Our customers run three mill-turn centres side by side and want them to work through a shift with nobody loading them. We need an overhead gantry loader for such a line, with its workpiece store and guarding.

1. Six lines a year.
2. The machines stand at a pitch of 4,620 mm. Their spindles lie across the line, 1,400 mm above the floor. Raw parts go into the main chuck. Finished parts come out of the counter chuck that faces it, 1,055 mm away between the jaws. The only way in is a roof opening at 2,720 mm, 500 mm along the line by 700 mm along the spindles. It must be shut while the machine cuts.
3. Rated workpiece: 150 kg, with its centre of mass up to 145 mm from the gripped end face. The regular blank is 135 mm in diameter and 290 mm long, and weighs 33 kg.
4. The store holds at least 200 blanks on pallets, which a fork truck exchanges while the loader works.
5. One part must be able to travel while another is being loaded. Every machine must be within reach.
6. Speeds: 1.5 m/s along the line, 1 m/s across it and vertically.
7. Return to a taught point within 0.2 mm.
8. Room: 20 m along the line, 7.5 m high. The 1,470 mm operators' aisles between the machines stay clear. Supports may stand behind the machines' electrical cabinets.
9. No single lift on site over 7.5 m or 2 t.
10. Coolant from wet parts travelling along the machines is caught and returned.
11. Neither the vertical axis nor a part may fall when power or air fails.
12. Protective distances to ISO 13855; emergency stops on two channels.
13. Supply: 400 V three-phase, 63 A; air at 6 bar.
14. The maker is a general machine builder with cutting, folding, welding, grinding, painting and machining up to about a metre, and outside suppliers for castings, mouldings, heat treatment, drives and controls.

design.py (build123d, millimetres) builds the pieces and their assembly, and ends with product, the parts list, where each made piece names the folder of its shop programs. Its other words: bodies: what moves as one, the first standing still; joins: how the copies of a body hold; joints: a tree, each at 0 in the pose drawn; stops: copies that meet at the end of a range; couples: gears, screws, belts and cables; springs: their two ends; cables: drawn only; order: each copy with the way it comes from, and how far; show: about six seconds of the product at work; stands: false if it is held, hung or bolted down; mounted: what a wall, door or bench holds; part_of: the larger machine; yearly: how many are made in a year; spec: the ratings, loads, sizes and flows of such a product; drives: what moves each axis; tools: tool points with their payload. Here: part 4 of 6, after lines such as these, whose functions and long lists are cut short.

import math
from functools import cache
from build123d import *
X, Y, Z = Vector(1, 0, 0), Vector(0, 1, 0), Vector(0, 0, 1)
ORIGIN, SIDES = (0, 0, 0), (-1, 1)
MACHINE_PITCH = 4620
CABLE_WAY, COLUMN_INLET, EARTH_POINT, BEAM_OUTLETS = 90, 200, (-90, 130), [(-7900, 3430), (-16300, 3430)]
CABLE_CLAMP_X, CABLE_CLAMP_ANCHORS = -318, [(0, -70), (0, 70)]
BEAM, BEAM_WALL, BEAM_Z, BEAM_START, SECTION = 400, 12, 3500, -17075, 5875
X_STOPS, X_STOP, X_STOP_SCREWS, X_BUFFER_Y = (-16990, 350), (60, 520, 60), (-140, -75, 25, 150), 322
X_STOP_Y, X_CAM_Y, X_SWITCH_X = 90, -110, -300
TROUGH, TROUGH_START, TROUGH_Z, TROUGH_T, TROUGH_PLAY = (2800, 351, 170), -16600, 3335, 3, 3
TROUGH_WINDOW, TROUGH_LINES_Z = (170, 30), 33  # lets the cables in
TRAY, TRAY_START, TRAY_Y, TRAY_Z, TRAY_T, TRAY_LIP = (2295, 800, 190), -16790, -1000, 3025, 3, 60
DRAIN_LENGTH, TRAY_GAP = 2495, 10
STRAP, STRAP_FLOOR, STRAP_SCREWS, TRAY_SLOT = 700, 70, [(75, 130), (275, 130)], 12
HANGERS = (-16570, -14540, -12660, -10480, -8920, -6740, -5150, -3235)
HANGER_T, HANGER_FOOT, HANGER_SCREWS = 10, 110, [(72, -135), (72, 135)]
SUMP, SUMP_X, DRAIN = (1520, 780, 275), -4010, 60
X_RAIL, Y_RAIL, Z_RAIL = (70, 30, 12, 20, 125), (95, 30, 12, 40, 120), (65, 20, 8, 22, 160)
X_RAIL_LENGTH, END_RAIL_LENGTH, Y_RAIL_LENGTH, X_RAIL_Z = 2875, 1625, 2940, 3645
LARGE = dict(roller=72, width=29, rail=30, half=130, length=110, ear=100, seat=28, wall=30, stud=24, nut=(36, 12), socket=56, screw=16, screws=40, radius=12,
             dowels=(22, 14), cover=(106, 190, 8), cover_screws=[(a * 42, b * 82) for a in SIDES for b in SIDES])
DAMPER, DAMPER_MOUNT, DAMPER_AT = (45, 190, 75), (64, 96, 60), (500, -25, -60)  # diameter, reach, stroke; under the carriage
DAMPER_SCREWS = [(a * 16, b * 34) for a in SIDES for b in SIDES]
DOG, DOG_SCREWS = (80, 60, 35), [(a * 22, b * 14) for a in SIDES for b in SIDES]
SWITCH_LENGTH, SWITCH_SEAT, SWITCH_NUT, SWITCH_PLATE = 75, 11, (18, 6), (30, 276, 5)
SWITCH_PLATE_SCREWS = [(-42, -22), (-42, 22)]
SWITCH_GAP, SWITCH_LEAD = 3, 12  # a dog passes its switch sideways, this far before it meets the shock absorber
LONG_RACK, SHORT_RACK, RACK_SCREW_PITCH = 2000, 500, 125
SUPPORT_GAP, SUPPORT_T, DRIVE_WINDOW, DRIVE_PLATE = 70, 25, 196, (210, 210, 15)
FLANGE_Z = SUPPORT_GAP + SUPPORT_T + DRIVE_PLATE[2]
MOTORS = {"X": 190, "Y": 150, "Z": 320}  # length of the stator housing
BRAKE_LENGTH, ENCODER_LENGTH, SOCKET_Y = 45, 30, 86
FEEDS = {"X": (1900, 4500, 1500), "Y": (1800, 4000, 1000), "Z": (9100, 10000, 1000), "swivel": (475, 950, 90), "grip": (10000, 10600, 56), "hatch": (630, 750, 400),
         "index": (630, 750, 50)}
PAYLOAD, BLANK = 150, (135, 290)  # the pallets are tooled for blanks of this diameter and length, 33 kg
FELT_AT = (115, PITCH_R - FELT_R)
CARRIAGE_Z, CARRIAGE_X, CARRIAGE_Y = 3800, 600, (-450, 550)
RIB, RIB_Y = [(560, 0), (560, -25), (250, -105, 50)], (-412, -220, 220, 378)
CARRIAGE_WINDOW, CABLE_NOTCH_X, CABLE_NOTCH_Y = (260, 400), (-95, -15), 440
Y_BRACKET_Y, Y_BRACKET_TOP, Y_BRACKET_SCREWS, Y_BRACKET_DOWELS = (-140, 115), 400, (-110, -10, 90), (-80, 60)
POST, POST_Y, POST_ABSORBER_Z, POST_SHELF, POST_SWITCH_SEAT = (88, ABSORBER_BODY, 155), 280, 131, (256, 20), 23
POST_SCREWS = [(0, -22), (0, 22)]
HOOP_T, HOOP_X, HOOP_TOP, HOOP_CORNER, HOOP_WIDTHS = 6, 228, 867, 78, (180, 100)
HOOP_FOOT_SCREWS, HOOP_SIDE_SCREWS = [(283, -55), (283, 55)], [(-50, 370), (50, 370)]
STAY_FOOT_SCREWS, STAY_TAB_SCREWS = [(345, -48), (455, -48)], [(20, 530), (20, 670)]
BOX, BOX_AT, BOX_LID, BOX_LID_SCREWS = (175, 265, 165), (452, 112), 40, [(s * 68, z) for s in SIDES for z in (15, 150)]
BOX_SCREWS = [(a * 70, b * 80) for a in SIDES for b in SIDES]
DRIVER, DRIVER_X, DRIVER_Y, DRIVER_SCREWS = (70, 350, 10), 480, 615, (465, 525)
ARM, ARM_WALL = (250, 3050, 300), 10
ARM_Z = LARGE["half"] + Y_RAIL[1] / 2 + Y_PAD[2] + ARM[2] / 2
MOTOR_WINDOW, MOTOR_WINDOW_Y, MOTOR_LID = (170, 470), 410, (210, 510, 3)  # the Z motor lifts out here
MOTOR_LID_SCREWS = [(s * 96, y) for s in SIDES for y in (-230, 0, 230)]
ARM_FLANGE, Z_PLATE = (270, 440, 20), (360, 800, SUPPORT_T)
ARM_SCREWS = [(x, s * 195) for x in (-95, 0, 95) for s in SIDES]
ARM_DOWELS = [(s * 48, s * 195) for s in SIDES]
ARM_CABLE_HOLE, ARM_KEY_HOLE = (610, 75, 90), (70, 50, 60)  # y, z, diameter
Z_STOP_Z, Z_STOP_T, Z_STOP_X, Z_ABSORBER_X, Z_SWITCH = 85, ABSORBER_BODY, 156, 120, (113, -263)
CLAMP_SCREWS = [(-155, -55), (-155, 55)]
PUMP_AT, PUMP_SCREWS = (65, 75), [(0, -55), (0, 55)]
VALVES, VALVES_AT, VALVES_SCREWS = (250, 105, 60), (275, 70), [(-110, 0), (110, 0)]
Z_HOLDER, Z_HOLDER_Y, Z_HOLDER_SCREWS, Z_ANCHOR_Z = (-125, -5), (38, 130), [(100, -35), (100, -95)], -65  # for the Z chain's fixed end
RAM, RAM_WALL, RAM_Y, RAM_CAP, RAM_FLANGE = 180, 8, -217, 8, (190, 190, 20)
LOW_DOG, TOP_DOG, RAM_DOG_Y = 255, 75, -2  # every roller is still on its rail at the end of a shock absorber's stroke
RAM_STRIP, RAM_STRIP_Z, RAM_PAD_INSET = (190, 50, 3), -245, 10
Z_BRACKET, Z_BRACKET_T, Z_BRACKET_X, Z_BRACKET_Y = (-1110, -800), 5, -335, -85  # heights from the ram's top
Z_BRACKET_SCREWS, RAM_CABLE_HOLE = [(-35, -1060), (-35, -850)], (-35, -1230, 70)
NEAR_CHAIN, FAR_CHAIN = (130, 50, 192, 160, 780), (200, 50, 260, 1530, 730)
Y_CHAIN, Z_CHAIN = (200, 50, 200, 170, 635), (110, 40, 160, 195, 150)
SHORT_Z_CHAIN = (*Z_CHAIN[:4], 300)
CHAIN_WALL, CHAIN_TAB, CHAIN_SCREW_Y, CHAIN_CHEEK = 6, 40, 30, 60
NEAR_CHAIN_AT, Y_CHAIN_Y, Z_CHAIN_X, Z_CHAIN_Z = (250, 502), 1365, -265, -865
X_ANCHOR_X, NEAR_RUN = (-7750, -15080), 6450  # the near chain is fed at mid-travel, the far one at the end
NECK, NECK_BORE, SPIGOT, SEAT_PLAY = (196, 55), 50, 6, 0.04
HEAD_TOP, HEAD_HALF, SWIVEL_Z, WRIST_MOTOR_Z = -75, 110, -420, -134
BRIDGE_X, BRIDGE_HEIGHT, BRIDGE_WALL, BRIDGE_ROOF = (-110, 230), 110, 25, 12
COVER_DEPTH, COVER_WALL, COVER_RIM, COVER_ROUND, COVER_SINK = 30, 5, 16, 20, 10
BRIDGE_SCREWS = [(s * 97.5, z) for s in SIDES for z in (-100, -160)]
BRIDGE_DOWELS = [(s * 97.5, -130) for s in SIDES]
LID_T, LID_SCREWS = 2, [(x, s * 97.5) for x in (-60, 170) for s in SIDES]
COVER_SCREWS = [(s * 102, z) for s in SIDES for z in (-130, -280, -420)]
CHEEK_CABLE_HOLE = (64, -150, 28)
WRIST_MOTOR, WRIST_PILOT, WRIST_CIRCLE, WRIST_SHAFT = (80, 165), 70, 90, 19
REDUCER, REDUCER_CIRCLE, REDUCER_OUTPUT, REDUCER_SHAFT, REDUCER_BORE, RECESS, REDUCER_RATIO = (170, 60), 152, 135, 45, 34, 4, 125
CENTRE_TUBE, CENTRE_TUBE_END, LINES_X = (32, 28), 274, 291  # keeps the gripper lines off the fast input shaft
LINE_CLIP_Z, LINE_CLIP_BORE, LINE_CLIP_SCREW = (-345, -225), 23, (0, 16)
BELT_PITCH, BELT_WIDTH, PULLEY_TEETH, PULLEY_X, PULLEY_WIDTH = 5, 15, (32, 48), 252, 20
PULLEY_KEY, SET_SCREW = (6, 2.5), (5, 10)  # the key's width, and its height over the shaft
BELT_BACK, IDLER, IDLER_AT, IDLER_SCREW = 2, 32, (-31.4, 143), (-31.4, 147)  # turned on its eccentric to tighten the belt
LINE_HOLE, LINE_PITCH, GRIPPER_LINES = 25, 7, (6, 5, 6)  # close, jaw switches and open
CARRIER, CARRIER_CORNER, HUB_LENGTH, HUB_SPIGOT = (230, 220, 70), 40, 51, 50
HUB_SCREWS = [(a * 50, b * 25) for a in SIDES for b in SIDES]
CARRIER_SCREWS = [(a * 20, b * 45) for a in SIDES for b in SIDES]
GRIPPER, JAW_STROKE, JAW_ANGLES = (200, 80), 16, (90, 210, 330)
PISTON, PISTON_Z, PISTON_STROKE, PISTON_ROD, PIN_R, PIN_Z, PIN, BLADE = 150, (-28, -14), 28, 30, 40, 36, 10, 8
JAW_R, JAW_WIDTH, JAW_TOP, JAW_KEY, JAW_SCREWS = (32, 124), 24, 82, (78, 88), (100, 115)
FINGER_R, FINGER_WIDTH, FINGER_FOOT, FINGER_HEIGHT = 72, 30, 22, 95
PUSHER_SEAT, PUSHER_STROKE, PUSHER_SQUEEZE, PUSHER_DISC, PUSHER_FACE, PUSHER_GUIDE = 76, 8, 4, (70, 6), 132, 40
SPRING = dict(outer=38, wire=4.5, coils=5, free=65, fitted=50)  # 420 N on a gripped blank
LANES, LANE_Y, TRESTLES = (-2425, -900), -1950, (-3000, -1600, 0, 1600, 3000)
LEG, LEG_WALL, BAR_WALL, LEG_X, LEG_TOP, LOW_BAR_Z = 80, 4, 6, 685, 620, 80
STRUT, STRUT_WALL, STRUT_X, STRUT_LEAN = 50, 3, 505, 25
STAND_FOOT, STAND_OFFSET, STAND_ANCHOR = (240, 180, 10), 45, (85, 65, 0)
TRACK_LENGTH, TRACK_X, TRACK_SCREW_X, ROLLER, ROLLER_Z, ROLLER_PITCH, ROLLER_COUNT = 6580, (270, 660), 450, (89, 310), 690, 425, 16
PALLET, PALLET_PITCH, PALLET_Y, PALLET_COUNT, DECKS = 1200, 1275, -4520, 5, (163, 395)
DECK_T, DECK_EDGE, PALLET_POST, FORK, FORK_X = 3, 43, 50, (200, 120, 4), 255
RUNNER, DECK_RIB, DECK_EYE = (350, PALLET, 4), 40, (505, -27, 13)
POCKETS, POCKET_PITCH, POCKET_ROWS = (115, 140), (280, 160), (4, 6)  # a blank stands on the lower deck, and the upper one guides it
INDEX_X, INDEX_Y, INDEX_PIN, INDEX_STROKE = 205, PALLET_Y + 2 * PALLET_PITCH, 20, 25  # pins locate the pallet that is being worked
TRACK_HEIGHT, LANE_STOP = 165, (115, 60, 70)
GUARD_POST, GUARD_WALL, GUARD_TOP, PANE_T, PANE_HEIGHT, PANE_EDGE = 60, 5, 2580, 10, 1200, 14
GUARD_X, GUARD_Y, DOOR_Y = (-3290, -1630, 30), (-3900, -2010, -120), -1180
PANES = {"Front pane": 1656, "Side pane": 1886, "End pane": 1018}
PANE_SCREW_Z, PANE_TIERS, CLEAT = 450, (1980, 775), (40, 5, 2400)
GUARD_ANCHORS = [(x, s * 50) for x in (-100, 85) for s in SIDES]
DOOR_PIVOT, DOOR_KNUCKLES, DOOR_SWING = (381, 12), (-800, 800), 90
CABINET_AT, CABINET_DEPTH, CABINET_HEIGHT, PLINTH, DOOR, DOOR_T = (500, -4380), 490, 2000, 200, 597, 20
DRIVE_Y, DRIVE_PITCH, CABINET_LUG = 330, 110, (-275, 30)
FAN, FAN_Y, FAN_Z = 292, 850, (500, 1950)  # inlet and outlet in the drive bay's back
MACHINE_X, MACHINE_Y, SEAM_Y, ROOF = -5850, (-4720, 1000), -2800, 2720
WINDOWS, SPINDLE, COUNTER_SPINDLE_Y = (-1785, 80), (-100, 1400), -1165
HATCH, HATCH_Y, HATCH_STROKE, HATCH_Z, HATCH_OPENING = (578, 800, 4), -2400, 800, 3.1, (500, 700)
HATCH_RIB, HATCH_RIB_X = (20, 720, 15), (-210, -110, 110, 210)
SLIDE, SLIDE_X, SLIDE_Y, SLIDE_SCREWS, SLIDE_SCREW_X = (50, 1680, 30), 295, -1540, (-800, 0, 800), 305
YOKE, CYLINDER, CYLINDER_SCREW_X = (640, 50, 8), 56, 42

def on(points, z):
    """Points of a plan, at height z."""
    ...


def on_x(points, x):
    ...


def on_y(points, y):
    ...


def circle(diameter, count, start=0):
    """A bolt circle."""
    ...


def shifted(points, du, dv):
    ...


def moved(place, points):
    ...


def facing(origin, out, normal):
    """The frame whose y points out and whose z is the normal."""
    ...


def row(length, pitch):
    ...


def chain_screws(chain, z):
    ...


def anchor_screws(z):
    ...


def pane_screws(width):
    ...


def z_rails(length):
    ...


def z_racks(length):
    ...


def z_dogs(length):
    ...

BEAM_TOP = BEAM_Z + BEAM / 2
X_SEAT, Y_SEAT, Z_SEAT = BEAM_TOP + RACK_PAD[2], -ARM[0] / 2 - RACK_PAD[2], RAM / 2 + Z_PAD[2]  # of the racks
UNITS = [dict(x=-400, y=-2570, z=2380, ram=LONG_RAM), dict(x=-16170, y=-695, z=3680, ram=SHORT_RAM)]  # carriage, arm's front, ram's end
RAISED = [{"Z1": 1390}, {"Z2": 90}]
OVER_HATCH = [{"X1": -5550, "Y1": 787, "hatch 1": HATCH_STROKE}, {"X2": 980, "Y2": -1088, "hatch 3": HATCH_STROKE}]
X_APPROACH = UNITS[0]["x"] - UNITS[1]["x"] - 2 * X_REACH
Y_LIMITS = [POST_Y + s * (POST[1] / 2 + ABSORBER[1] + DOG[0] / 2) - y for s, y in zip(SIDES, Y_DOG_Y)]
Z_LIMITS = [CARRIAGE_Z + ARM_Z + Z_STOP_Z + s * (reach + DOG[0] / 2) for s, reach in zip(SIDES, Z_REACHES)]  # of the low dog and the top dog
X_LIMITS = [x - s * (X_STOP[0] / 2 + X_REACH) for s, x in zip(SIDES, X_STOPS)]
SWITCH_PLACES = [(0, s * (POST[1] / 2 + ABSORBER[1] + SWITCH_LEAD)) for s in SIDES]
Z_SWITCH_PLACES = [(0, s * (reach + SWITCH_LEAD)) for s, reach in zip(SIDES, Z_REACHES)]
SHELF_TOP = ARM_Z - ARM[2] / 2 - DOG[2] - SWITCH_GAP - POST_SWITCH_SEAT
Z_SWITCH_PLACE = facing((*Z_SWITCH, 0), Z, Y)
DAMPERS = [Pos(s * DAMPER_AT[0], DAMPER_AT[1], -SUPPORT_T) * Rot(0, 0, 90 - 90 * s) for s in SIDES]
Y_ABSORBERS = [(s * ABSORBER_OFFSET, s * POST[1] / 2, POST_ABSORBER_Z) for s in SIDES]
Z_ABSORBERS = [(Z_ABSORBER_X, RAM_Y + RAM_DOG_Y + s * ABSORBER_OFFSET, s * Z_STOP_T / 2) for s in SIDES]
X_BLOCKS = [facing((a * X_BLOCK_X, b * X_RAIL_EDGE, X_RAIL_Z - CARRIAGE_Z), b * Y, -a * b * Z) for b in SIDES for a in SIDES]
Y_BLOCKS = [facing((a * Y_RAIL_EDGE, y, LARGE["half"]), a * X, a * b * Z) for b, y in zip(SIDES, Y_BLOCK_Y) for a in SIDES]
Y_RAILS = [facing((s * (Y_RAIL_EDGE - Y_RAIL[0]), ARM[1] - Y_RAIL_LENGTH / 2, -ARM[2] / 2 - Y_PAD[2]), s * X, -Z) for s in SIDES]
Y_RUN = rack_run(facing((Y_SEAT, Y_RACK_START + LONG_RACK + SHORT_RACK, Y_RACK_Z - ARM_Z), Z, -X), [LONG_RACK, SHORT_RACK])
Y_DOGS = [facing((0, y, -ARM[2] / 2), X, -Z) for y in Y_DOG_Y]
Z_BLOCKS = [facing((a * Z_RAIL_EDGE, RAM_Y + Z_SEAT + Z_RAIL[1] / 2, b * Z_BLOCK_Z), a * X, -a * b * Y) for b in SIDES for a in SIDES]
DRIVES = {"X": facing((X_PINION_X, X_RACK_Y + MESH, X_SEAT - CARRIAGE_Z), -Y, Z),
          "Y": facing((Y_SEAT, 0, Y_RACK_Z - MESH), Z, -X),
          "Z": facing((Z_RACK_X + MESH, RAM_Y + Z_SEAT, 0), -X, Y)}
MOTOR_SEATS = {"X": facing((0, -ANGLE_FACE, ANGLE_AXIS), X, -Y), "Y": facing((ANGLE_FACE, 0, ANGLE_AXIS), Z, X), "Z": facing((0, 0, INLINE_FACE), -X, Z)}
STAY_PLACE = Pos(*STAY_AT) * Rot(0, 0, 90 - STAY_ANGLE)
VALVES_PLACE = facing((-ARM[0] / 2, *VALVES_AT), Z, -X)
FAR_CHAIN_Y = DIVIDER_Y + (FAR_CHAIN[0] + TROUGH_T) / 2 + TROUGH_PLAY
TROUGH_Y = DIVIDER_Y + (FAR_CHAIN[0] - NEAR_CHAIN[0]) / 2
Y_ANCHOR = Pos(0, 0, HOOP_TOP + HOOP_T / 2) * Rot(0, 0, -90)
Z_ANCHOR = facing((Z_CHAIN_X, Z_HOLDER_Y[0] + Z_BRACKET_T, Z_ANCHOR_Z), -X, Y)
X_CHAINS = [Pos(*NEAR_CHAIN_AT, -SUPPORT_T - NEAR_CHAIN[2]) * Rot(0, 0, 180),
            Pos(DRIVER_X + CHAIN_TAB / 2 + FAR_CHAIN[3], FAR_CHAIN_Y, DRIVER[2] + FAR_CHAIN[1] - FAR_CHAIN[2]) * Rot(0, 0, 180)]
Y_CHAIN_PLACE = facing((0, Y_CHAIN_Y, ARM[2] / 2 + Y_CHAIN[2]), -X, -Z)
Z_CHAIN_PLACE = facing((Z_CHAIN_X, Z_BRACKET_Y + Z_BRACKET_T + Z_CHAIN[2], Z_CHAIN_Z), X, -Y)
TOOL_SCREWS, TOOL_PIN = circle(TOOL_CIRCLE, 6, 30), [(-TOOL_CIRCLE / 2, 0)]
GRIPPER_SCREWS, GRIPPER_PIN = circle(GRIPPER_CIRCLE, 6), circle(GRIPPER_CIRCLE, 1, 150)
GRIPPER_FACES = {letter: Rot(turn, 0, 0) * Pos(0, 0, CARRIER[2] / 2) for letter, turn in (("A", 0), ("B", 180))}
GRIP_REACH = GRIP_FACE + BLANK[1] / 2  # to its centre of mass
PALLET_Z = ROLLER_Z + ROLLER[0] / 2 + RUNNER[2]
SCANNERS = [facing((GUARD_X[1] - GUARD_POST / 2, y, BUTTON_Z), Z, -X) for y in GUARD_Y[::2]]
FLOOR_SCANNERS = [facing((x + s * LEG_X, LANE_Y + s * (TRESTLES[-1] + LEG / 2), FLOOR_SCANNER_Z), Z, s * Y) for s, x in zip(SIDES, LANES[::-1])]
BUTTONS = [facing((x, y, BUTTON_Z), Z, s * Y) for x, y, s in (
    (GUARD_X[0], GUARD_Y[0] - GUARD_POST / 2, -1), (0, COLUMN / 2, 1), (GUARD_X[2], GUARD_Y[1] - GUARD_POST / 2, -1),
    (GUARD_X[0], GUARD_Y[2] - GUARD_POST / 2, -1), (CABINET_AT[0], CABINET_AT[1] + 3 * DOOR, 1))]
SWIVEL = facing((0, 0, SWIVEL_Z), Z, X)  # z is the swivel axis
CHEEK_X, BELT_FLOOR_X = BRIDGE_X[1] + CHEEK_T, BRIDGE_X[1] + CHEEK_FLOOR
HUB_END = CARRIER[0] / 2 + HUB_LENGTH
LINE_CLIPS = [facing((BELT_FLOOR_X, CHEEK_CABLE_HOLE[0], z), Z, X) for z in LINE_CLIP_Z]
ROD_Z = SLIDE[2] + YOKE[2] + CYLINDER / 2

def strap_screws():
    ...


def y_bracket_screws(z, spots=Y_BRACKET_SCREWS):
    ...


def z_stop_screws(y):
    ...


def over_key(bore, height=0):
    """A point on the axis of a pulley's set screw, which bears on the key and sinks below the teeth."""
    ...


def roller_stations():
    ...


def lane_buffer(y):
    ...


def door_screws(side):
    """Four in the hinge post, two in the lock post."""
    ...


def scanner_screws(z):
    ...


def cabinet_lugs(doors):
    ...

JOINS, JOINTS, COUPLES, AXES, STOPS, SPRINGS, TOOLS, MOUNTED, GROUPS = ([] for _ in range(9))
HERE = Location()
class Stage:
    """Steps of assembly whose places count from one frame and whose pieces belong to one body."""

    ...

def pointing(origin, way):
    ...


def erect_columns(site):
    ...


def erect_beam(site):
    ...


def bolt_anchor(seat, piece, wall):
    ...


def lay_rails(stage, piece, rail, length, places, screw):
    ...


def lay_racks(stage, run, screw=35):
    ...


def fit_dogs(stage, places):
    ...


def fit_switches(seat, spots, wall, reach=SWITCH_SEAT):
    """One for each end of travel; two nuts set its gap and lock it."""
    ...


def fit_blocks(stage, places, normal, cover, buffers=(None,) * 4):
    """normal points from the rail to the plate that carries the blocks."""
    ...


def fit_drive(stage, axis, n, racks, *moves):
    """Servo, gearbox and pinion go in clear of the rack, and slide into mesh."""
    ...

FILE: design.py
def build_carriage(site, n, unit, x_racks):
    spot, body = Pos(unit["x"], 0, CARRIAGE_Z), f"carriage {n}"
    bench, carriage = site.aside(spot, body), site.at(spot, body)
    word, cover = ("Carriage", "Large roller cover") if n == 1 else ("Light carriage", "Light roller cover")
    base = bench.put(f"{word} plate", [HERE])
    bench.put(f"{word} rib", [Pos(0, y, -SUPPORT_T) for y in RIB_Y], -100 * Z, weld=base)
    fit_blocks(bench, Y_BLOCKS, -Z, cover, (None, "Large buffer", None, None))
    fit_blocks(bench, X_BLOCKS, Z, cover, ("Large buffer", "Large buffer", None, None))
    dampers = bench.put("Carriage damper", DAMPERS, -300 * Z)
    bench.screws(12, 65, [p for place in DAMPERS for p in moved(place, on(DAMPER_SCREWS, 13 - DAMPER_MOUNT[2]))], -Z)
    bench.dowels(y_bracket_screws(0, Y_BRACKET_DOWELS), Z, base)
    bench.put("Y drive bracket", [HERE], 400 * Z)
    bench.screws(12, 45, y_bracket_screws(-SUPPORT_T), -Z)
    for axis in "XY":
        bench.at(DRIVES[axis]).put("Felt pinion", [Pos(*FELT_AT)], -40 * Z)
    bench.put("Axis switch", [pointing((X_SWITCH_X, X_CAM_Y, BEAM_TOP + DOG[2] + SWITCH_GAP - CARRIAGE_Z), -Z)], -110 * Z)
    bench.put("Switch nut", [pointing((X_SWITCH_X, X_CAM_Y, -SUPPORT_T), -Z)], -110 * Z)
    bench.put("Junction box", [Pos(*BOX_AT)], 300 * Z)
    bench.screws(6, 35, on(shifted(BOX_SCREWS, *BOX_AT), -SUPPORT_T), -Z)

    arm = bench.aside(Pos(0, unit["y"], ARM_Z), f"arm {n}")
    tube_copy = arm.put("Cross arm", [HERE])
    nose = arm.put("Arm nose", [HERE], -50 * Y, weld=tube_copy)  # butt weld
    arm.put("Arm flange", [facing(ORIGIN, Z, -Y)], -50 * Y, weld=nose)
    arm.put("Y rail pad", Y_RAILS, -100 * Z, weld=tube_copy + nose)
    arm.put("Y rack pad", [Y_RUN[0][1] * Pos((LONG_RACK + SHORT_RACK) / 2, 0, 0)], -100 * X, weld=tube_copy + nose)
    arm.put("Arm grommet", [pointing(*on_x([ARM_CABLE_HOLE], -ARM[0] / 2), X)], -50 * X)
    lay_rails(arm, "Y rail", Y_RAIL, Y_RAIL_LENGTH, Y_RAILS, 30)
    y_racks = lay_racks(arm, Y_RUN)
    dogs = fit_dogs(arm, Y_DOGS)
    bench.fit("arm", arm, -(ARM[1] + unit["y"] + 500) * Y)
    post = bench.aside(Pos(0, POST_Y, 0))
    post.put("Stop post", [HERE])
    buffers = [post.put("Shock absorber", [pointing(p, s * Y)], s * 170 * Y)[0] for s, p in zip(SIDES, Y_ABSORBERS)]
    fit_switches(post.at(Pos(0, 0, SHELF_TOP)), SWITCH_PLACES, POST_SHELF[1], POST_SWITCH_SEAT)
    bench.fit("stop post", post, (-POST_Y if n == 1 else 410) * Y, -450 * Z)
    bench.screws(12, 45, on(shifted(POST_SCREWS, 0, POST_Y), -SUPPORT_T), -Z)
    site.fit("carriage", bench, (1700 if n == 1 else -1700) * X)

    stop_x, inward = X_STOPS[2 - n], (-X if n == 1 else X)
    end_stop, = site.put("End stop", [Pos(stop_x, X_STOP_Y, BEAM_TOP)], 200 * Z)
    site.screws(16, 75, [(stop_x, y, BEAM_TOP + X_STOP[2]) for y in X_STOP_SCREWS], Z)
    chain = carriage.at(X_CHAINS[n - 1])
    if n == 1:
        chain.put("Near X chain", [HERE], -1.5 * Z, -2000 * X)
        chain.screws(8, 16, chain_screws(NEAR_CHAIN, NEAR_CHAIN[2] - CHAIN_WALL), -Z)
    else:
        carriage.put("Chain driver", [Pos(DRIVER_X, DRIVER_Y, 0)], 100 * Z)
        carriage.screws(10, 30, [(DRIVER_X, y, DRIVER[2]) for y in DRIVER_SCREWS], Z)
        chain.put("Far X chain", [HERE], 180 * Z, -500 * Y)
        chain.screws(8, 16, chain_screws(FAR_CHAIN, FAR_CHAIN[2] - FAR_CHAIN[1] + CHAIN_WALL), Z)
    fit_drive(carriage, "X", n, x_racks, 600 * Z)
    fit_drive(carriage, "Y", n, y_racks, 100 * Z, 500 * Y)
    carriage.put("Hoop", [HERE], 500 * Z)
    carriage.screws(10, 30, on(HOOP_FOOT_SCREWS, HOOP_T), Z)
    carriage.screws(10, 30, on_x(HOOP_SIDE_SCREWS, -HOOP_X - HOOP_T / 2), -X)
    carriage.put("Wide chain anchor", [Y_ANCHOR], 100 * Z)
    carriage.at(Y_ANCHOR).screws(8, 12, anchor_screws(CHAIN_WALL), Z)
    carriage.put("Hoop stay", [STAY_PLACE], 900 * Z)
    carriage.screws(10, 30, moved(STAY_PLACE, on(STAY_FOOT_SCREWS, HOOP_T)), Z)
    carriage.screws(6, 12, on_x(STAY_TAB_SCREWS, HOOP_X + 1.5 * HOOP_T), X)
    overrun = X_LIMITS[2 - n] - unit["x"]
    site.slide(f"X{n}", body, X, (unit["x"], 0, X_RAIL_Z), (overrun, dampers[-n], end_stop),
               (inward.X * X_APPROACH, "Carriage damper-1", "Carriage damper-4"), after=RAISED[n - 1])
    carriage.slide(f"Y{n}", arm.body, Y, (0, 0, LARGE["half"]), *zip([y - unit["y"] for y in Y_LIMITS], dogs, buffers), after=RAISED[n - 1])
    return carriage, carriage.at(Pos(0, unit["y"], ARM_Z), arm.body)


def build_z_axis(arm, n, unit):
    length, word, back = unit["ram"], "Long" if n == 1 else "Short", -ARM_FLANGE[2]
    spot, bench = Pos(0, RAM_Y, unit["z"] - CARRIAGE_Z - ARM_Z), arm.aside()
    bench.dowels(on_y(ARM_DOWELS, back), Y, bench.put("Z plate", [HERE]))
    fit_blocks(bench, Z_BLOCKS, Y, "Small roller cover")
    bench.at(DRIVES["Z"]).put("Felt pinion", [Pos(*FELT_AT)], -140 * Z)
    bench.put("Ram clamp", [HERE], -200 * Y)
    stop = bench.aside(Pos(0, 0, Z_STOP_Z))
    stop.put("Z stop", [HERE])
    buffers = [stop.put(piece, [pointing(p, s * Z)], s * 100 * Z)[0] for s, p, piece in zip(SIDES, Z_ABSORBERS, ("Shock absorber", "Long shock absorber"))]
    seat = stop.at(Z_SWITCH_PLACE)
    seat.put("Switch plate", [Pos(0, 0, -SWITCH_PLATE[2])], -50 * Z)
    seat.screws(6, 16, on(SWITCH_PLATE_SCREWS, -SWITCH_PLATE[2]), -Z)
    fit_switches(seat, Z_SWITCH_PLACES, SWITCH_PLATE[2])
    bench.fit("Z stop", stop, -200 * Y)
    bench.screws(16, 50, z_stop_screws(back), Y)
    bench.screws(12, 45, on_y(CLAMP_SCREWS, back), Y)
    ram = bench.aside(spot, f"ram {n}")
    tube_copy = ram.put(f"{word} ram", [HERE])
    ram.put("Ram cap", [Pos(0, 0, length)], 50 * Z, weld=tube_copy)
    ram.put("Ram flange", [Pos(0, 0, -RAM_FLANGE[2])], -50 * Z, weld=tube_copy)
    for piece, seat in zip(("rack pad", "rail pad"), z_rails(length)):
        ram.put(f"{word} {piece}", [seat], 100 * Y, weld=tube_copy)
    ram.put("Ram strip", [facing((RAM / 2, RAM_DOG_Y, length + RAM_STRIP_Z), Y, X)], 50 * X, weld=tube_copy)
    lay_rails(ram, f"{word} Z rail", Z_RAIL, length, z_rails(length), 20)
    racks = lay_racks(ram, z_racks(length), 30)
    bench.fit("ram", ram, -(length + 100) * Z)
    fit_drive(bench, "Z", n, racks, 150 * Z)
    arm.fit("Z axis", bench, -700 * Y)
    arm.screws(16, 45, on_y(ARM_SCREWS, 0), Y)
    arm.put("Grease pump", [Pos(*PUMP_AT, ARM[2] / 2)], 5 * Z, 30 * Y, 300 * Z)
    arm.screws(8, 20, on(shifted(PUMP_SCREWS, *PUMP_AT), ARM[2] / 2 + 10), Z)
    lid = arm.at(Pos(0, MOTOR_WINDOW_Y, ARM[2] / 2))
    lid.put("Motor lid", [HERE], 100 * Z)
    lid.screws(6, 12, on(MOTOR_LID_SCREWS, MOTOR_LID[2]), Z)
    arm.put("Z chain holder", [HERE], -200 * X)
    arm.screws(8, 16, on_x(Z_HOLDER_SCREWS, -ARM[0] / 2 - Z_BRACKET_T), -X)
    bolt_anchor(arm.at(Z_ANCHOR), "Z chain anchor", Z_BRACKET_T)
    arm.put("Valve terminal", [VALVES_PLACE], -200 * X)
    arm.screws(6, 30, moved(VALVES_PLACE, on(VALVES_SCREWS, 20)), -X)
    arm.put("Y chain", [Y_CHAIN_PLACE], 2 * Z, 100 * Y, 500 * Z)
    arm.at(Y_CHAIN_PLACE).screws(8, 16, chain_screws(Y_CHAIN, Y_CHAIN[2] - CHAIN_WALL), -Z)
    ram = arm.at(spot, ram.body)
    dogs = fit_dogs(ram, z_dogs(length))
    top = ram.at(Pos(0, 0, length))
    top.put("Ram grommet", [pointing(*on_x([RAM_CABLE_HOLE], -RAM / 2), X)], -50 * X)
    top.put("Z chain bracket", [HERE], -200 * X)
    top.screws(8, 16, on_x(Z_BRACKET_SCREWS, -RAM / 2 - Z_BRACKET_T), -X)
    top.put(f"{word} Z chain", [Z_CHAIN_PLACE], -300 * X)
    top.at(Z_CHAIN_PLACE).screws(8, 20, chain_screws(Z_CHAIN, Z_CHAIN[2] + Z_BRACKET_T), Z)
    top.at(Z_CHAIN_PLACE).put("Chain nut", [pointing(p, -Z) for p in chain_screws(Z_CHAIN, Z_CHAIN[2] - CHAIN_WALL)], -50 * Z)
    travels = [limit - dog - unit["z"] for limit, dog in zip(Z_LIMITS, (LOW_DOG, length - TOP_DOG))]
    arm.slide(f"Z{n}", ram.body, Z, (0, RAM_Y + Z_SEAT + Z_RAIL[1] / 2, 0), *zip(travels, dogs, buffers), after=OVER_HATCH[n - 1])
    return ram


def fit_pulley(seat, piece, bore):
    wheel = seat.put(piece, [HERE], 40 * Z)
    seat.put("Set screw", [pointing(over_key(bore, SET_SCREW[1]), X)], 20 * X)
    return wheel


def build_head(ram, n):
    swivel, shaft, rotor = f"swivel {n}", f"reducer input {n}", f"swivel rotor {n}"
    bench = ram.aside()
    neck = bench.put("Head neck", [Pos(0, 0, HEAD_TOP)])
    for z, out in ((HEAD_TOP, -Z), (HEAD_TOP + NECK[1], Z)):
        bench.diamond_pin(*on(TOOL_PIN, z), (0, 0, z), out, neck)
    ram.fit("neck", bench, -100 * Z)
    ram.put("Head bridge", [HERE], -100 * Z)
    ram.screws(10, 80, on(TOOL_SCREWS, HEAD_TOP - BRIDGE_ROOF), -Z)

    bench = ram.aside()
    axle, motor = bench.at(SWIVEL), bench.at(facing((BRIDGE_X[1], 0, WRIST_MOTOR_Z), Z, -X))
    bench.dowels(on_x(BRIDGE_DOWELS, BRIDGE_X[1]), -X, bench.put("Head cheek", [HERE]))
    _, output, hub = axle.step([axle.copy("Reducer case"), axle.copy("Reducer output", HERE, swivel), axle.copy("Reducer input", HERE, shaft)], -80 * Z)
    axle.screws(8, 25, on(circle(REDUCER_CIRCLE, 6), BELT_FLOOR_X - 9), Z)
    servo = motor.step([motor.copy("Swivel motor"), motor.copy("Swivel rotor", HERE, rotor)], 80 * Z)
    motor.screws(6, 25, on(circle(WRIST_CIRCLE, 4, 45), 8), Z)
    large = fit_pulley(axle.at(Pos(0, 0, PULLEY_X), shaft), "Reducer pulley", REDUCER_SHAFT)
    small = fit_pulley(axle.at(Pos(0, WRIST_MOTOR_Z - SWIVEL_Z, PULLEY_X) * Rot(0, 0, 180), rotor), "Motor pulley", WRIST_SHAFT)
    belt, = axle.put("Timing belt", [Pos(0, 0, PULLEY_X + (PULLEY_WIDTH - BELT_WIDTH) / 2)])
    bench.steps[-1]["in_place"] = "wound"  # the endless belt is slipped over the pulleys while it is slack
    axle.put("Belt idler", [HERE], 50 * Z)  # its tyre turns on a ball bearing
    axle.screws(8, 35, [(*IDLER_SCREW, BELT_FLOOR_X + PULLEY_WIDTH + 3)], Z)
    bench.put("Line clip", LINE_CLIPS, 60 * X)
    bench.screws(5, 12, [p for clip in LINE_CLIPS for p in moved(clip, on([LINE_CLIP_SCREW], 4))], X)
    ram.fit("swivel drive", bench, 200 * X)
    ram.screws(10, 60, on_x(BRIDGE_SCREWS, CHEEK_X - 11), X)
    lid_z = HEAD_TOP - BRIDGE_HEIGHT - LID_T
    ram.put("Bridge lid", [Pos(0, 0, lid_z)], -400 * X)
    ram.screws(5, 12, on(LID_SCREWS, lid_z), -Z)
    ram.put("Black belt cover" if n == 1 else "Belt cover", [HERE], 80 * X)  # cover and lid go on with liquid gasket
    ram.screws(5, 30, on_x(COVER_SCREWS, CHEEK_X + COVER_DEPTH - COVER_SINK), X)

    ram.at(SWIVEL, swivel).put("Centre tube", [HERE], -130 * Z)
    block_place, bench = facing((0, 0, SWIVEL_Z), Z, -Y), ram.aside(HERE, swivel)
    carrier = bench.put("Gripper carrier", [block_place])
    swivel_hub = bench.put("Swivel hub", [SWIVEL], 50 * X)
    bench.at(SWIVEL).screws(10, 60, on(CARRIER_SCREWS, HUB_END - 11), Z)
    for side in SIDES:
        bench.put("Line grommet", [facing((HUB_END - HUB_LENGTH / 2, side * 63, SWIVEL_Z), Z, side * Y)], side * 50 * Y, press=swivel_hub)
    ram.fit("carrier", bench, -350 * X)
    ram.at(SWIVEL, swivel).screws(10, 60, on(HUB_SCREWS, CARRIER[0] / 2 + 11), -Z)
    ram.joint(swivel, "hinge", swivel, X, (HUB_END, 0, SWIVEL_Z), range=[-90, 180])
    axle.joint(shaft, "hinge", shaft, Z, (0, 0, BRIDGE_X[1]))
    motor.joint(rotor, "hinge", rotor, -Z)
    COUPLES.append({"follows": shaft, "drive": swivel, "ratio": -REDUCER_RATIO, "between": [hub, output], "unit": True})
    COUPLES.append({"follows": rotor, "drive": shaft, "ratio": PULLEY_TEETH[1] / PULLEY_TEETH[0], "between": small + large, "belt": belt})
    rated, peak, speed = FEEDS["swivel"]
    AXES.append({"joint": swivel, "by": servo, "rated": rated, "peak": peak, "speed": speed, "brake": True})
    for letter, face in GRIPPER_FACES.items():
        fit_gripper(ram.at(block_place * face, swivel), f"{n}{letter}", carrier)
    TOOLS.append({"on": carrier[0], "at": ram.point((0, -GRIP_REACH, SWIVEL_Z)), "payload_kg": PAYLOAD})


def fit_gripper(face, tag, carrier):
    piston, pusher = f"grip {tag}", f"pusher {tag}"
    jaws = {f"jaw {tag}{k + 1}": Rot(0, 0, angle) for k, angle in enumerate(JAW_ANGLES)}
    face.diamond_pin(*on(GRIPPER_PIN, 0), ORIGIN, Z, carrier)
    unit = face.step([face.copy("Gripper body"), face.copy("Gripper piston", HERE, piston), *(face.copy("Base jaw", turn, jaw) for jaw, turn in jaws.items())], 100 * Z)
    face.screws(8, 90, on(GRIPPER_SCREWS, GRIPPER[1] - 9), Z, 120 * Z, -500 * X)
    face.joint(piston, "slide", piston, Z, range=[0, PISTON_STROKE])
    rated, peak, speed = FEEDS["grip"]
    AXES.append({"joint": piston, "by": unit[:2], "rated": rated, "peak": peak, "speed": speed})
    for (jaw, turn), base in zip(jaws.items(), unit[2:]):
        side = face.at(turn)
        side.at(HERE, jaw).put("Finger", [Pos(0, 0, JAW_TOP)], 80 * Z)
        side.at(HERE, jaw).screws(8, 35, [(x, 0, JAW_TOP + FINGER_FOOT) for x in JAW_SCREWS], Z)
        side.joint(jaw, "slide", jaw, -X, (70, 0, 55), range=[0, JAW_STROKE])
        COUPLES.append({"follows": jaw, "drive": piston, "ratio": JAW_STROKE / PISTON_STROKE, "between": [base, unit[1]]})
    spring, = face.put("Pusher spring", [Pos(0, 0, PUSHER_SEAT)], 80 * Z)
    disc, = face.at(HERE, pusher).put("Pusher", [HERE], 80 * Z)
    screw, = face.put("Shoulder screw", [Pos(0, 0, PUSHER_SEAT)], 80 * Z)
    face.slide(pusher, pusher, -Z, (0, 0, PUSHER_SEAT + PUSHER_STROKE), (0, disc, screw), (PUSHER_STROKE, disc, unit[0]))
    SPRINGS.append({"copy": spring, "from": [face.body, face.point((0, 0, PUSHER_SEAT))], "to": [pusher, face.point((0, 0, PUSHER_SEAT + SPRING["fitted"]))]})


def hang_tray(site):
    start, joints = TRAY_START, []
    for piece, length, turns in (("Tray section", TRAY[0], [180]), *[("Tray section", TRAY[0], [0, 180])] * 2, ("Drain section", DRAIN_LENGTH, [0])):
        jig, sections, end = site.aside(), [], start + len(turns) * length
        for k, turn in enumerate(turns):
            sections += jig.put(piece, [Pos(start + (k + 0.5) * length, TRAY_Y, TRAY_Z) * Rot(0, 0, turn)], 100 * X, weld=sections[-1:])
        if start == TRAY_START:
            jig.put("Tray end", [facing((start - TRAY_T / 2, TRAY_Y, TRAY_Z), Z, X)], -50 * X, weld=sections)
        if piece == "Drain section":
            jig.put("Tray lip", [facing((end + TRAY_T / 2, TRAY_Y, TRAY_Z), Z, X)], 50 * X, weld=sections)
            floor = jig.at(Pos(SUMP_X, TRAY_Y, TRAY_Z - SUMP[2]))
            sump = floor.put("Sump", [HERE], -100 * Z, weld=sections)
            floor.put("Sump end", [facing((s * (SUMP[0] + TRAY_T) / 2, 0, 0), Z, X) for s in SIDES], -300 * Z, weld=sump)
            floor.put("Drain nipple", [Pos(0, SUMP[1] / 4, 0)], -50 * Z, weld=sump)
        hangers = [x for x in HANGERS if start < x < end]
        for x in hangers:
            jig.put("Tray hanger", [Pos(x, 0, BEAM_TOP - BEAM)], 800 * Y, weld=[sections[(x - start) // length]])
        site.fit("tray length", jig, -80 * Z, -1700 * Y)
        site.screws(12, 20, [p for x in hangers for p in on(shifted(HANGER_SCREWS, x, 0), BEAM_TOP - BEAM - HANGER_T)], -Z)
        joints.append(site.at(Pos(end + TRAY_GAP / 2, TRAY_Y, TRAY_Z)))
        start = end + TRAY_GAP
    for joint, off_hanger in zip(joints, (X, X, -X)):
        joint.put("Tray strap", [HERE], -5 * Z, STRAP / 2 * off_hanger, -195 * Z, -1000 * Y)
        for side in SIDES:
            joint.screws(8, 20, on_y(strap_screws(), side * (TRAY[1] / 2 + TRAY_T)), side * Y)
            joint.put("Tray nut", [pointing(p, -side * Y) for p in on_y(strap_screws(), side * (TRAY[1] / 2 - TRAY_T))], -side * 20 * Y)


def set_machine(site, n):
    machine = site.at(Pos(MACHINE_X - (n - 1) * MACHINE_PITCH, 0, 0))
    covers = ("Machine bed", "Machine enclosure", "Machine headstock", "Machine seal", "Machine end panel", "Machine cabinet", "Chip conveyor",
              "Service window", "Service handle", "Pendant rail", "Operator panel", "Panel screen", "Panel keyboard", "Panel stop", "Counter spindle")
    fittings = [("Machine lamp", Pos(-140, SEAM_Y - 110, ROOF)), ("Roof vent", Pos(40, -485, ROOF)), ("Machine chuck", pointing((SPINDLE[0], SEAM_Y + 100, SPINDLE[1]), Y)),
                ("Machine chuck", pointing((SPINDLE[0], COUNTER_SPINDLE_Y, SPINDLE[1]), -Y)), *(("Machine window", Pos(0, y, 0)) for y in WINDOWS)]
    MOUNTED.append(machine.step([machine.copy(piece) for piece in covers] + [machine.copy(*fitting) for fitting in fittings], 4000 * Z)[0])
    roof, body = machine.at(Pos(0, 0, ROOF)), f"hatch {n}"
    roof.put("Hatch slide", [Pos(SLIDE_X, SLIDE_Y, 0)], 200 * Z)
    jig = roof.aside(Pos(0, HATCH_Y, HATCH_Z), body)
    lid = jig.put("Hatch", [HERE])
    jig.put("Hatch rib", [Pos(x, HATCH[1] / 2, HATCH[2]) for x in HATCH_RIB_X], 100 * Z, weld=lid)  # stitch welds
    roof.fit("hatch lid", jig, -30 * X, 200 * Z)
    roof.put("Hatch slide", [Pos(-SLIDE_X, SLIDE_Y, 0) * Rot(0, 0, 180)], -100 * X)
    roof.put("Hatch yoke", [Pos(0, SLIDE_Y + y, SLIDE[2]) for y in SLIDE_SCREWS[1:]], 200 * Z)
    roof.screws(8, 50, [(s * SLIDE_SCREW_X, SLIDE_Y + y, SLIDE[2] + YOKE[2] * (y >= 0)) for s in SIDES for y in SLIDE_SCREWS], Z)
    cylinder = roof.step([roof.copy("Hatch cylinder", Pos(0, SLIDE_Y, ROD_Z)), roof.copy("Hatch rod", Pos(0, SLIDE_Y, ROD_Z), body)], 30 * Y, 200 * Z)
    roof.screws(8, 16, [(s * CYLINDER_SCREW_X, SLIDE_Y + y, SLIDE[2] + YOKE[2] + 8) for s in SIDES for y in SLIDE_SCREWS[1:]], Z)
    roof.at(HERE, body).put("Rod nut", [pointing((0, HATCH_Y, ROD_Z), -Y)], -40 * Y)
    roof.joint(body, "slide", body, Y, (0, SLIDE_Y, HATCH_Z), range=[0, HATCH_STROKE])
    rated, peak, speed = FEEDS["hatch"]
    AXES.append({"joint": body, "by": cylinder, "rated": rated, "peak": peak, "speed": speed})


def stand(site, name, jig, feet, anchors, *moves):
    """Sets a welded frame on the floor and anchors its feet."""
    site.fit(name, jig, 300 * Z)
    site.put("Stand anchor", [jig.frame * foot * Pos(*p) for foot in feet for p in anchors], 40 * Z, *moves)


def weld_leg(jig, piece, place, turn):
    foot = Pos(place.position) * Rot(0, 0, turn) * Pos(STAND_OFFSET, 0, 0)
    plate_copy = jig.put("Guard foot" if piece == "Guard post" else "Stand foot", [foot], -50 * Z)
    MOUNTED.extend(plate_copy)
    return foot, jig.put(piece, [place], 100 * Z, weld=plate_copy)[0]


def build_lane(site, x):
    lane = site.at(Pos(x, LANE_Y, 0))
    for y in TRESTLES:
        jig = lane.aside(Pos(0, y, 0))
        feet, legs = zip(*(weld_leg(jig, "Trestle leg", Pos(s * LEG_X, 0, 0), 180 * (s > 0 and x == LANES[0])) for s in SIDES))
        bars = jig.put("Trestle bar", [Pos(0, 0, LOW_BAR_Z) * Rot(180, 0, 0), Pos(0, 0, LEG_TOP - LEG / 2)], 200 * Y, weld=legs)
        struts = [Rot(0, 0, turn) * Pos(STRUT_X, 0, (LOW_BAR_Z + LEG_TOP - LEG / 2) / 2) * Rot(0, -STRUT_LEAN, 0) for turn in (0, 180)]
        jig.put("Trestle strut", struts, 200 * Y, weld=bars)
        stand(site, "trestle", jig, feet, [STAND_ANCHOR])
    turns = [Rot(0, 0, turn) for turn in (0, 180)]
    tracks = [lane.copy("Roller track", turn * Pos(0, 0, LEG_TOP)) for turn in turns]
    rollers = {lane.copy("Lane roller", Pos(0, y, ROLLER_Z) * turn): y + LANE_Y for turn in turns for y in roller_stations()}
    drive, index, lift = lane.copy("Lane drive", Pos(0, roller_stations()[-1], LEG_TOP)), lane.at(Pos(0, INDEX_Y - LANE_Y, LEG_TOP)), f"index {LANES.index(x) + 1}"
    cylinder = [index.copy("Lane index"), index.copy("Index pins", HERE, lift)]
    ends = [(s, lane.at(turn * Pos(0, s * (TRACK_LENGTH - LANE_STOP[1]) / 2, LEG_TOP))) for turn in turns for s in SIDES]
    stops = [end.copy("Lane stop") for _, end in ends]
    lane.step([*tracks, *rollers, drive, *cylinder, *stops], 300 * Z)
    for side, end in ends:
        end.put("Large buffer", [pointing(lane_buffer(-side * LANE_STOP[1] / 2), -side * Y)], -side * 20 * Y)
    index.joint(lift, "slide", lift, -Z, (0, 0, 50), range=[0, INDEX_STROKE])
    rated, peak, speed = FEEDS["index"]
    AXES.append({"joint": lift, "by": cylinder, "rated": rated, "peak": peak, "speed": speed})
    lane.screws(6, 16, [(s * TRACK_SCREW_X, y, LEG_TOP + 8) for s in SIDES for y in TRESTLES], Z, 600 * Z)
    for k in range(PALLET_COUNT):
        y = PALLET_Y + k * PALLET_PITCH
        jig = site.aside(Pos(x, y, PALLET_Z))
        decks = jig.step([jig.copy(piece, Pos(0, 0, z)) for piece, z in zip(("Lower deck", "Upper deck"), DECKS)])
        ribs = jig.put("Deck rib", [Pos(0, v, FORK[1] + DECK_RIB / 2) for v in row((POCKET_ROWS[1] - 1) * POCKET_PITCH[1], POCKET_PITCH[1])], -100 * Z, weld=decks[:1])
        forks = jig.put("Fork pocket", [turn * Pos(FORK_X, 0, FORK[1] / 2) for turn in turns], -100 * Z, weld=decks[:1] + ribs)
        corner, runners = (PALLET - PALLET_POST) / 2, []
        for side, fork in zip((1, -1), forks):
            posts = jig.put("Pallet post", [Pos(side * corner, s * corner) for s in SIDES], 450 * Z, weld=decks)
            runners += jig.put("Pallet runner", [Pos(side * (PALLET - RUNNER[0]) / 2, 0, -RUNNER[2])], -50 * Z, weld=[fork, *posts])
        site.fit("pallet", jig, 450 * Z)
        JOINS.extend([runners[index // ROLLER_COUNT], roller, "rests"] for index, (roller, at) in enumerate(rollers.items()) if abs(at - y) < PALLET / 2)


def screw_on(site, piece, places):
    for face in map(site.at, places):
        face.put(piece, [HERE], 100 * Z)
        face.put("Pane screw", [Pos(*p) for p in scanner_screws(PANE_T)], 20 * Z)


def build_guard(site):
    (left, middle, right), (front, mid, back), half = GUARD_X, GUARD_Y, GUARD_POST / 2
    for x, y, turn, foot_turn in [*((left, y, 0, 180) for y in GUARD_Y), (middle, front, 0, 90), (middle, back, 0, 90), (right, front, 90, 0)]:
        jig = site.aside()
        stand(site, "guard post", jig, weld_leg(jig, "Guard post", Pos(x, y, 0) * Rot(0, 0, turn), foot_turn)[:1], GUARD_ANCHORS, 2600 * Z)
    jig = site.aside()
    feet, posts = zip(*(weld_leg(jig, "Guard post", Pos(right, y, 0) * Rot(0, 0, 90), 0) for y in (mid, DOOR_Y)))
    jig.put("Door lintel", [Pos(right, (mid + DOOR_Y) / 2, GUARD_TOP - half)], 100 * Z, weld=posts)
    stand(site, "door frame", jig, feet, GUARD_ANCHORS)
    screw_on(site, "Safety scanner", SCANNERS + FLOOR_SCANNERS)
    screw_on(site, "Stop button", BUTTONS[:-1])
    panes = [("Front pane", ((a + b) / 2, y - half, PANE_TIERS[0]), -Y) for y in (front, back) for a, b in zip(GUARD_X, GUARD_X[1:])]
    for z in PANE_TIERS:
        panes += [("Side pane", (left - half, (a + b) / 2, z), -X) for a, b in zip(GUARD_Y, GUARD_Y[1:])]
        panes += [("Side pane", (right + half, (front + mid) / 2, z), X), ("End pane", (right + half, DOOR_Y + 2 + PANES["End pane"] / 2, z), X)]
    for piece, centre, out in panes:
        wall = site.at(facing(centre, Z, out))
        wall.put(piece, [HERE], 100 * Z)
        way = [600 * Z, 3000 * Y] if centre[1] == back - half and centre[0] > middle else [20 * Z]
        wall.put("Pane screw", [Pos(*p, PANE_T) for p in pane_screws(PANES[piece])], *way)
    door = site.at(facing((right + half, (mid + DOOR_Y) / 2, sum(PANE_TIERS) / 2), Z, X))
    leaf, _, hinge, _ = door.step([door.copy("Guard door", HERE, "door"), door.copy("Door pane", HERE, "door"), door.copy("Door hinge"), door.copy("Door lock")], 100 * Z)
    door.put("Pane screw", [Pos(*p, PANE_T) for s in SIDES for p in door_screws(s)], 20 * Z)
    door.joint("door", "hinge", "door", Y, on_y([DOOR_PIVOT], 0)[0], range=[0, DOOR_SWING])  # as it swings once the lock has let go
    STOPS.extend({"joint": "door", "at": angle, "between": [leaf, other]} for angle, other in ((0, posts[0]), (DOOR_SWING, hinge)))

def set_cabinet(site):
    cabinet, front, wall = site.at(Pos(*CABINET_AT)), CABINET_DEPTH / 2, 25 - CABINET_DEPTH / 2
    parts = [("Drive bay", HERE), ("Control bay", Pos(0, 2 * DOOR, 0)), *(("Cabinet door", Pos(front, k * DOOR, 0)) for k in range(3)),
             *(("Door handle", Pos(front, k * DOOR + 45, 1190)) for k in (1, 2)),
             *(("Servo drive", Pos(wall, DRIVE_Y + DRIVE_PITCH * k, 1500)) for k in range(8)), ("Supply module", Pos(wall, 160, 1500)),
             ("Line filter", Pos(wall, 200, 700)), ("Braking resistor", Pos(wall, 300, 2050)), ("Motion controller", Pos(wall, 1490, 1600)),
             ("Safety controller", Pos(wall, 1490, 1250)), ("Control supply", Pos(wall, 1685, 950)), ("Air service unit", Pos(wall, 1305, 600)),
             *((piece, Pos(-front, FAN_Y, z)) for piece, z in zip(("Filter fan", "Outlet filter"), FAN_Z)),
             *(("Roof connector", Pos(x, 2 * DOOR, PLINTH + CABINET_HEIGHT)) for x in (30 - front, front - 50))]
    MOUNTED.extend(cabinet.step([cabinet.copy(*part) for part in parts], 800 * X)[:2])
    cabinet.put("Stand anchor", [Pos(*p) for p in cabinet_lugs(2) + shifted(cabinet_lugs(1), 0, 2 * DOOR)], 2600 * Z)
    screw_on(site, "Stop button", BUTTONS[-1:])


SITE = Stage(HERE, "frame", [])
for number in (1, 2, 3):
    set_machine(SITE, number)
erect_columns(SITE)
BEAM_RACKS, LINKS = erect_beam(SITE), []
for number, sizes in enumerate(UNITS, 1):
    links = build_carriage(SITE, number, sizes, BEAM_RACKS)
    LINKS.append((*links, build_z_axis(links[1], number, sizes)))
    build_head(LINKS[-1][2], number)
hang_tray(SITE)
for lane_x in LANES:
    build_lane(SITE, lane_x)
build_guard(SITE)
set_cabinet(SITE)


# Cables and hoses
CABLES, GLANDS, CLAMPED = [], [], []
HOSE, BEND = "#2b2f36 plastic", 4.5  # bend radius in diameters
FEED_LINES = {"X": 14, "Y": 12, "Z": 16, "swivel": 10, "bus": 10, "air": 10}
FLOOR_LANE, LANE_PITCH, BUNDLE_PITCH = -850, 20, 17


def via(stage, *points, radius=0):
    """Corners of a route that move with the stage's body."""
    return [(stage.body, Vector(stage.point(point)), radius) for point in points]


def headings(route):
    return [(b[1] - a[1]).normalized() for a, b in zip(route, route[1:])]


def bundle(route, across, columns, rows, pitch=BUNDLE_PITCH):
    """Parallel routes, which start on a grid."""
    ways, lines = headings(route), []
    for u, v in ((i - (columns - 1) / 2, k - (rows - 1) / 2) for i in range(columns) for k in range(rows)):
        point, line = route[0][1] + (across * u + ways[0].cross(across) * v) * pitch, []
        for (body, corner, radius), before, after in zip(route, ways[:1] + ways, ways + ways[-1:]):
            point += before * (corner - point).dot(before + after) / before.dot(before + after)
            line.append((body, point, radius))
        lines.append(line)
    return lines


def through_chain(stage, chain, count):
    """Routes side by side from a chain's free leg to its bracket."""
    width, thickness, radius, fixed, free = chain
    middle = radius - thickness / 2
    route = via(stage, (free + 50, 0, -middle)) + via(stage, (-middle, 0, -middle), (-middle, 0, middle), radius=middle) + via(stage, (fixed + 60, 0, middle))
    return bundle(route, Vector(stage.way(Y)), count, 1, min(BUNDLE_PITCH + 2, (width - 3 * CHAIN_WALL) / count))


def lay(diameter, route, finish="black rubber"):
    ways, lengths = headings(route), [(b[1] - a[1]).length for a, b in zip(route, route[1:])]
    tangents = [0] + [(corner[2] or BEND * diameter) * math.tan(math.radians(a.get_angle(b)) / 2) for corner, a, b in zip(route[1:], ways, ways[1:])] + [0]
    room = [min(1, length / (a + b + 1e-6)) for length, a, b in zip(lengths, tangents, tangents[1:])]
    points = [(*route[0][:2], ways[0])]
    for k, (body, corner, _) in enumerate(route[1:-1]):
        tangent = tangents[k + 1] * min(room[k:k + 2])
        points += [(body, corner - ways[k] * tangent, ways[k]), (body, corner + ways[k + 1] * tangent, ways[k + 1])]
    points.append((*route[-1][:2], ways[-1]))
    kept = [a for a, b in zip(points, points[1:]) if (b[1] - a[1]).length > 1] + points[-1:]
    CABLES.append({"d": diameter, "finish": finish, "through": [[body, [round(v, 1) for v in point], [round(v, 3) for v in way]] for body, point, way in kept]})


def motor_plug(stage, axis):
    motor = stage.at(DRIVES[axis] * Pos(0, 0, FLANGE_Z) * MOTOR_SEATS[axis])
    return via(motor, (0, SOCKET_Y, MOTORS[axis] + 95), (0, SOCKET_Y, MOTORS[axis] + 10))


def through_gland(diameter, terminal, level):
    """Down from the underside of a unit in the cabinet, into the plinth."""
    GLANDS.append((*terminal[:2], diameter))
    return via(SITE.at(Pos(*CABINET_AT)), terminal, (*terminal[:2], level))


def from_cabinet(diameter, terminal, lane, to_y, level=10):
    """Through the plinth to the back of the control bay, and along the floor under the pallet lane."""
    route, x = through_gland(diameter, terminal, level), FLOOR_LANE + lane * LANE_PITCH
    if terminal[1] < 2 * DOOR:
        shift = lane * BUNDLE_PITCH
        route += via(SITE.at(Pos(*CABINET_AT)), (shift - 50, terminal[1] + 110, level), (shift - 50, 1475 + shift, level))
    return route + via(SITE, (x, route[-1][1].Y, level), (x, to_y, level))


def feed_carriage(n, carriage):
    """Up inside the end column, along inside the beam, out into the trough, and through the chain from its fixed end."""
    y, (x, z), lane = (17, -17)[n - 1], BEAM_OUTLETS[n - 1], (NEAR_CHAIN_AT[1], FAR_CHAIN_Y)[n - 1]
    column = bundle(via(SITE, (CABLE_CLAMP_X - 70, y, COLUMN_INLET), (0, y, COLUMN_INLET), (0, y, BEAM_Z - 30), (x, y, BEAM_Z - 30), (x, BEAM / 2 - 60, z), (x, BEAM / 2 + 50, z)), Y, 2, 3)
    low, end = TROUGH_Z + TROUGH_LINES_Z, X_ANCHOR_X[n - 1] + CHAIN_CHEEK + NEAR_RUN * (n == 1) + 20
    trough = bundle(via(SITE, (x, TROUGH_Y - TROUGH[1] / 2 - 70, low), (x, lane, low), (end, lane, low)), X, 6, 1)
    chain = through_chain(carriage.at(X_CHAINS[n - 1]), (NEAR_CHAIN, FAR_CHAIN)[n - 1], 6)
    if n == 1:
        for line in chain:
            body, end, _ = line.pop()
            notch = Vector(UNITS[0]["x"] + sum(CABLE_NOTCH_X) / 2, end.Y, end.Z)
            line += [(body, notch + step, 0) for step in (0 * Z, 125 * Z, 125 * Z + 110 * X)]
        box = bundle(via(carriage, (BOX_AT[0] - BOX[0] / 2, 205, 75), (278, 205, 75), (278, lane, 75), (170, lane, 75)), Y, 2, 3)
    else:
        box = bundle(via(carriage, (BOX_AT[0], BOX_AT[1] + BOX[1] / 2, 70), (BOX_AT[0], 430, 70), (BOX_AT[0] - 30, 560, 70)), X, 3, 2)
    terminals = [(0, DRIVE_Y + DRIVE_PITCH * (4 * n - 4 + k), 1310) for k in range(4)] + [(-40, 1400 + 40 * n, 1475), (-160, 1260 + 30 * n, 500)]
    lanes = [16 - 4 * n - k for k in range(4)] + [n + 1, n - 1]
    for k, (name, diameter) in enumerate(FEED_LINES.items()):
        _, entry_y, entry_z = column[k][0][1]
        CLAMPED.append((entry_y, entry_z, diameter))
        route = from_cabinet(diameter, terminals[k], lanes[k], entry_y) + column[k] + trough[k] + chain[k] + box[k][::-1]
        lay(diameter, route, *[HOSE] * (name == "air"))


def wire_unit(n, carriage, arm, ram):
    left, front, length = BOX_AT[0] - BOX[0] / 2, BOX_AT[1] - BOX[1] / 2, UNITS[n - 1]["ram"]
    lay(FEED_LINES["X"], via(carriage, (left, 205, 30), (-265, 205, 30), (-290, 300, 60), (-486, 340, 65), (-486, 540, 65)) + motor_plug(carriage, "X"))
    lay(FEED_LINES["Y"], via(carriage, (420, front, 30), (420, -190, 20), (-496, -190, 20), (-496, -360, 20)) + motor_plug(carriage, "Y"))
    tail = BEAM_TOP + DOG[2] + SWITCH_GAP + SWITCH_LENGTH - CARRIAGE_Z
    lay(5, via(carriage, (395, front, 30), (395, -165, 20), (X_SWITCH_X, -165, 20), (X_SWITCH_X, -165, 75), (X_SWITCH_X, X_CAM_Y, 75), (X_SWITCH_X, X_CAM_Y, tail)))
    for side, (_, y) in zip(SIDES, shifted(SWITCH_PLACES, 0, POST_Y)):
        lane, x = 226 + 6 * side, 65 + 5 * side
        lay(4, via(carriage, (left, lane, 30), (300, lane, 30), (200, lane, 5), (x, lane, 5), (x, y, 5), (0, y, 5), (0, y, SHELF_TOP + POST_SWITCH_SEAT - SWITCH_LENGTH)))

    # Under the arm, up the hoop and through the Y chain
    top, mouth = ARM[2] / 2 + 2 * Y_CHAIN[2] - Y_CHAIN[1] / 2, Y_CHAIN_Y - Y_CHAIN[4]
    hoop = bundle(via(carriage, (left, 112, 60), (-20, 112, 60), (-200, 165, 60), (-200, 165, 420), (-185, 130, ARM_Z + top - 40)) + via(arm, (-170, mouth - 50, top - 30)), Y, 2, 2)
    *greases, z_line, swivel, bus, air = (a + b for a, b in zip([[], [], *hoop], through_chain(arm.at(Y_CHAIN_PLACE), Y_CHAIN, 6)))
    (y, z), wall, roof = VALVES_AT, -ARM[0] / 2 - 10, ARM[2] / 2 + 20
    lay(FEED_LINES["Z"], z_line + via(arm, (-60, 900, roof), (-180, 760, roof), (-180, 620, 90)) + motor_plug(arm, "Z"))
    for name, route, side in (("bus", bus, 1), ("air", air, -1)):
        route += via(arm, (-90, 1010 - 20 * side, roof), (-165, 930 - 20 * side, roof), (-160, 740, z + 45 * side), (wall, 450, z + 45 * side), (wall, y + VALVES[0] / 2, z + 45 * side))
        lay(FEED_LINES[name], route, *[HOSE] * (name == "air"))
    edge = z + VALVES[1] / 2
    lay(5, via(arm, (wall, 160, edge), (wall, 160, roof + 5), (-20, PUMP_AT[1], roof + 5), (PUMP_AT[0] - 40, PUMP_AT[1], roof + 5)))
    for k, (x, tail, level) in enumerate(moved(Pos(0, 0, Z_STOP_Z) * Z_SWITCH_PLACE, on(Z_SWITCH_PLACES, SWITCH_SEAT - SWITCH_LENGTH))):
        lane, high, side = 185 + 15 * k, roof - 15 + 5 * k, Z_PLATE[0] / 2 + 4
        lay(4, via(arm, (wall, lane, edge), (wall, lane, high), (-110, 147, high), (150, 147, high), (side, 0, level), (side, tail - 22, level), (x, tail - 22, level), (x, tail, level)))
    lay(6, via(arm, (wall, y - VALVES[0] / 2, 30), (wall, 110, 30), (-205, 40, 30), (-205, -100, 30), (-Z_PLATE[0] / 2, -100, 30)), HOSE)

    # Grease lines from the pump's three outlets to the hollow axles of the felt pinions
    axles = {axis: moved(DRIVES[axis], [(*FELT_AT, SUPPORT_GAP + out) for out in (60, 18)]) for axis in "XYZ"}
    outlets = [[(x, PUMP_AT[1] + 25 * k, roof + 15) for x in (PUMP_AT[0] + 40, 135 - 5 * k)] for k in (-1, 0, 1)]
    key_y, key_z = outlets[0][0][1], ARM_KEY_HOLE[1]
    lay(4, via(arm, *outlets[0], (140, key_y, key_z), (100, key_y, key_z), (100, key_y, -FELT_AT[0]), *axles["Z"]), HOSE)
    ways = [(-245, 120, 25), (-245, 15, 25), (-515, 15, 25), *axles["X"]], [(-260, 90, 420), (-260, -FELT_AT[0], 420), *axles["Y"]]
    for k, (line, outlet, way) in enumerate(zip(greases, outlets[1:], ways)):
        lay(4, via(arm, *outlet, (outlet[1][0], 1000, roof - 15)) + line[::-1] + via(arm, (-150, mouth - 90, top - 20))
            + via(carriage, (-205 - 5 * k, 100, ARM_Z + top - 50), (-205 - 5 * k, 120, 460), *way), HOSE)

    # Through the Z chain and down inside the ram; the gripper lines twist in the reducer's hollow shaft
    chain = through_chain(ram.at(Pos(0, 0, length) * Z_CHAIN_PLACE), (Z_CHAIN, SHORT_Z_CHAIN)[n - 1], 7)
    hole_y, hole_z, cross = RAM_CABLE_HOLE[0], length + RAM_CABLE_HOLE[1], CARRIER[0] / 2 + HUB_LENGTH / 2
    lanes, anchor_y, low = [line[0][1].X - UNITS[n - 1]["x"] for line in chain], Z_ANCHOR.position.Y + Z_CHAIN[1] / 2, Z_HOLDER[0] - 55
    for x, line in zip(lanes, chain):
        line[:0] = via(arm, (x, 150, low), (x, anchor_y, low), (x, anchor_y, 20))
        line[-1] = (ram.body, line[-1][1] - 110 * Z, 0)
    lay(FEED_LINES["swivel"], swivel + via(arm, (-30, 800, roof), (lanes[-1], 450, roof), (lanes[-1], 150, roof)) + chain.pop()
        + via(ram, (-150, hole_y - 20, hole_z), (-20, hole_y - 20, hole_z), (-17, 0, 200), (-17, 0, WRIST_MOTOR_Z), (20, 50, WRIST_MOTOR_Z),
              (BRIDGE_X[1] - WRIST_MOTOR[1] + 10, 50, WRIST_MOTOR_Z)))
    way_y, way_z = CHEEK_CABLE_HOLE[:2]
    head = bundle(via(ram.at(HERE, f"swivel {n}"), (cross, 0, SWIVEL_Z))
                  + via(ram, (LINES_X, 0, SWIVEL_Z), (LINES_X, way_y, SWIVEL_Z), (LINES_X, way_y, way_z), (180, way_y, way_z), (130, way_y + 4, way_z - 10),
                        (0, way_y + 4, way_z - 10), (0, 0, way_z - 10), (0, 0, 200), (0, hole_y + 8, hole_z), (-150, hole_y + 8, hole_z)), Y, 2, 3, LINE_PITCH)
    for k, diameter in enumerate(GRIPPER_LINES * 2):
        side, port_y = SIDES[k // 3], y - 81 + 27 * k
        body, turn, _ = head[k][0]
        outside = turn + 96 * side * Y
        lay(diameter, via(arm, (-ARM[0] / 2 - VALVES[2], port_y, z + 30), (lanes[k], port_y, z + 30), (lanes[k], 150, z + 30)) + chain[k] + head[k][::-1]
            + [(body, outside, 0), (body, outside - (cross - GRIPPER[0] / 2) * X, 0)], *[HOSE] * (diameter == 6))
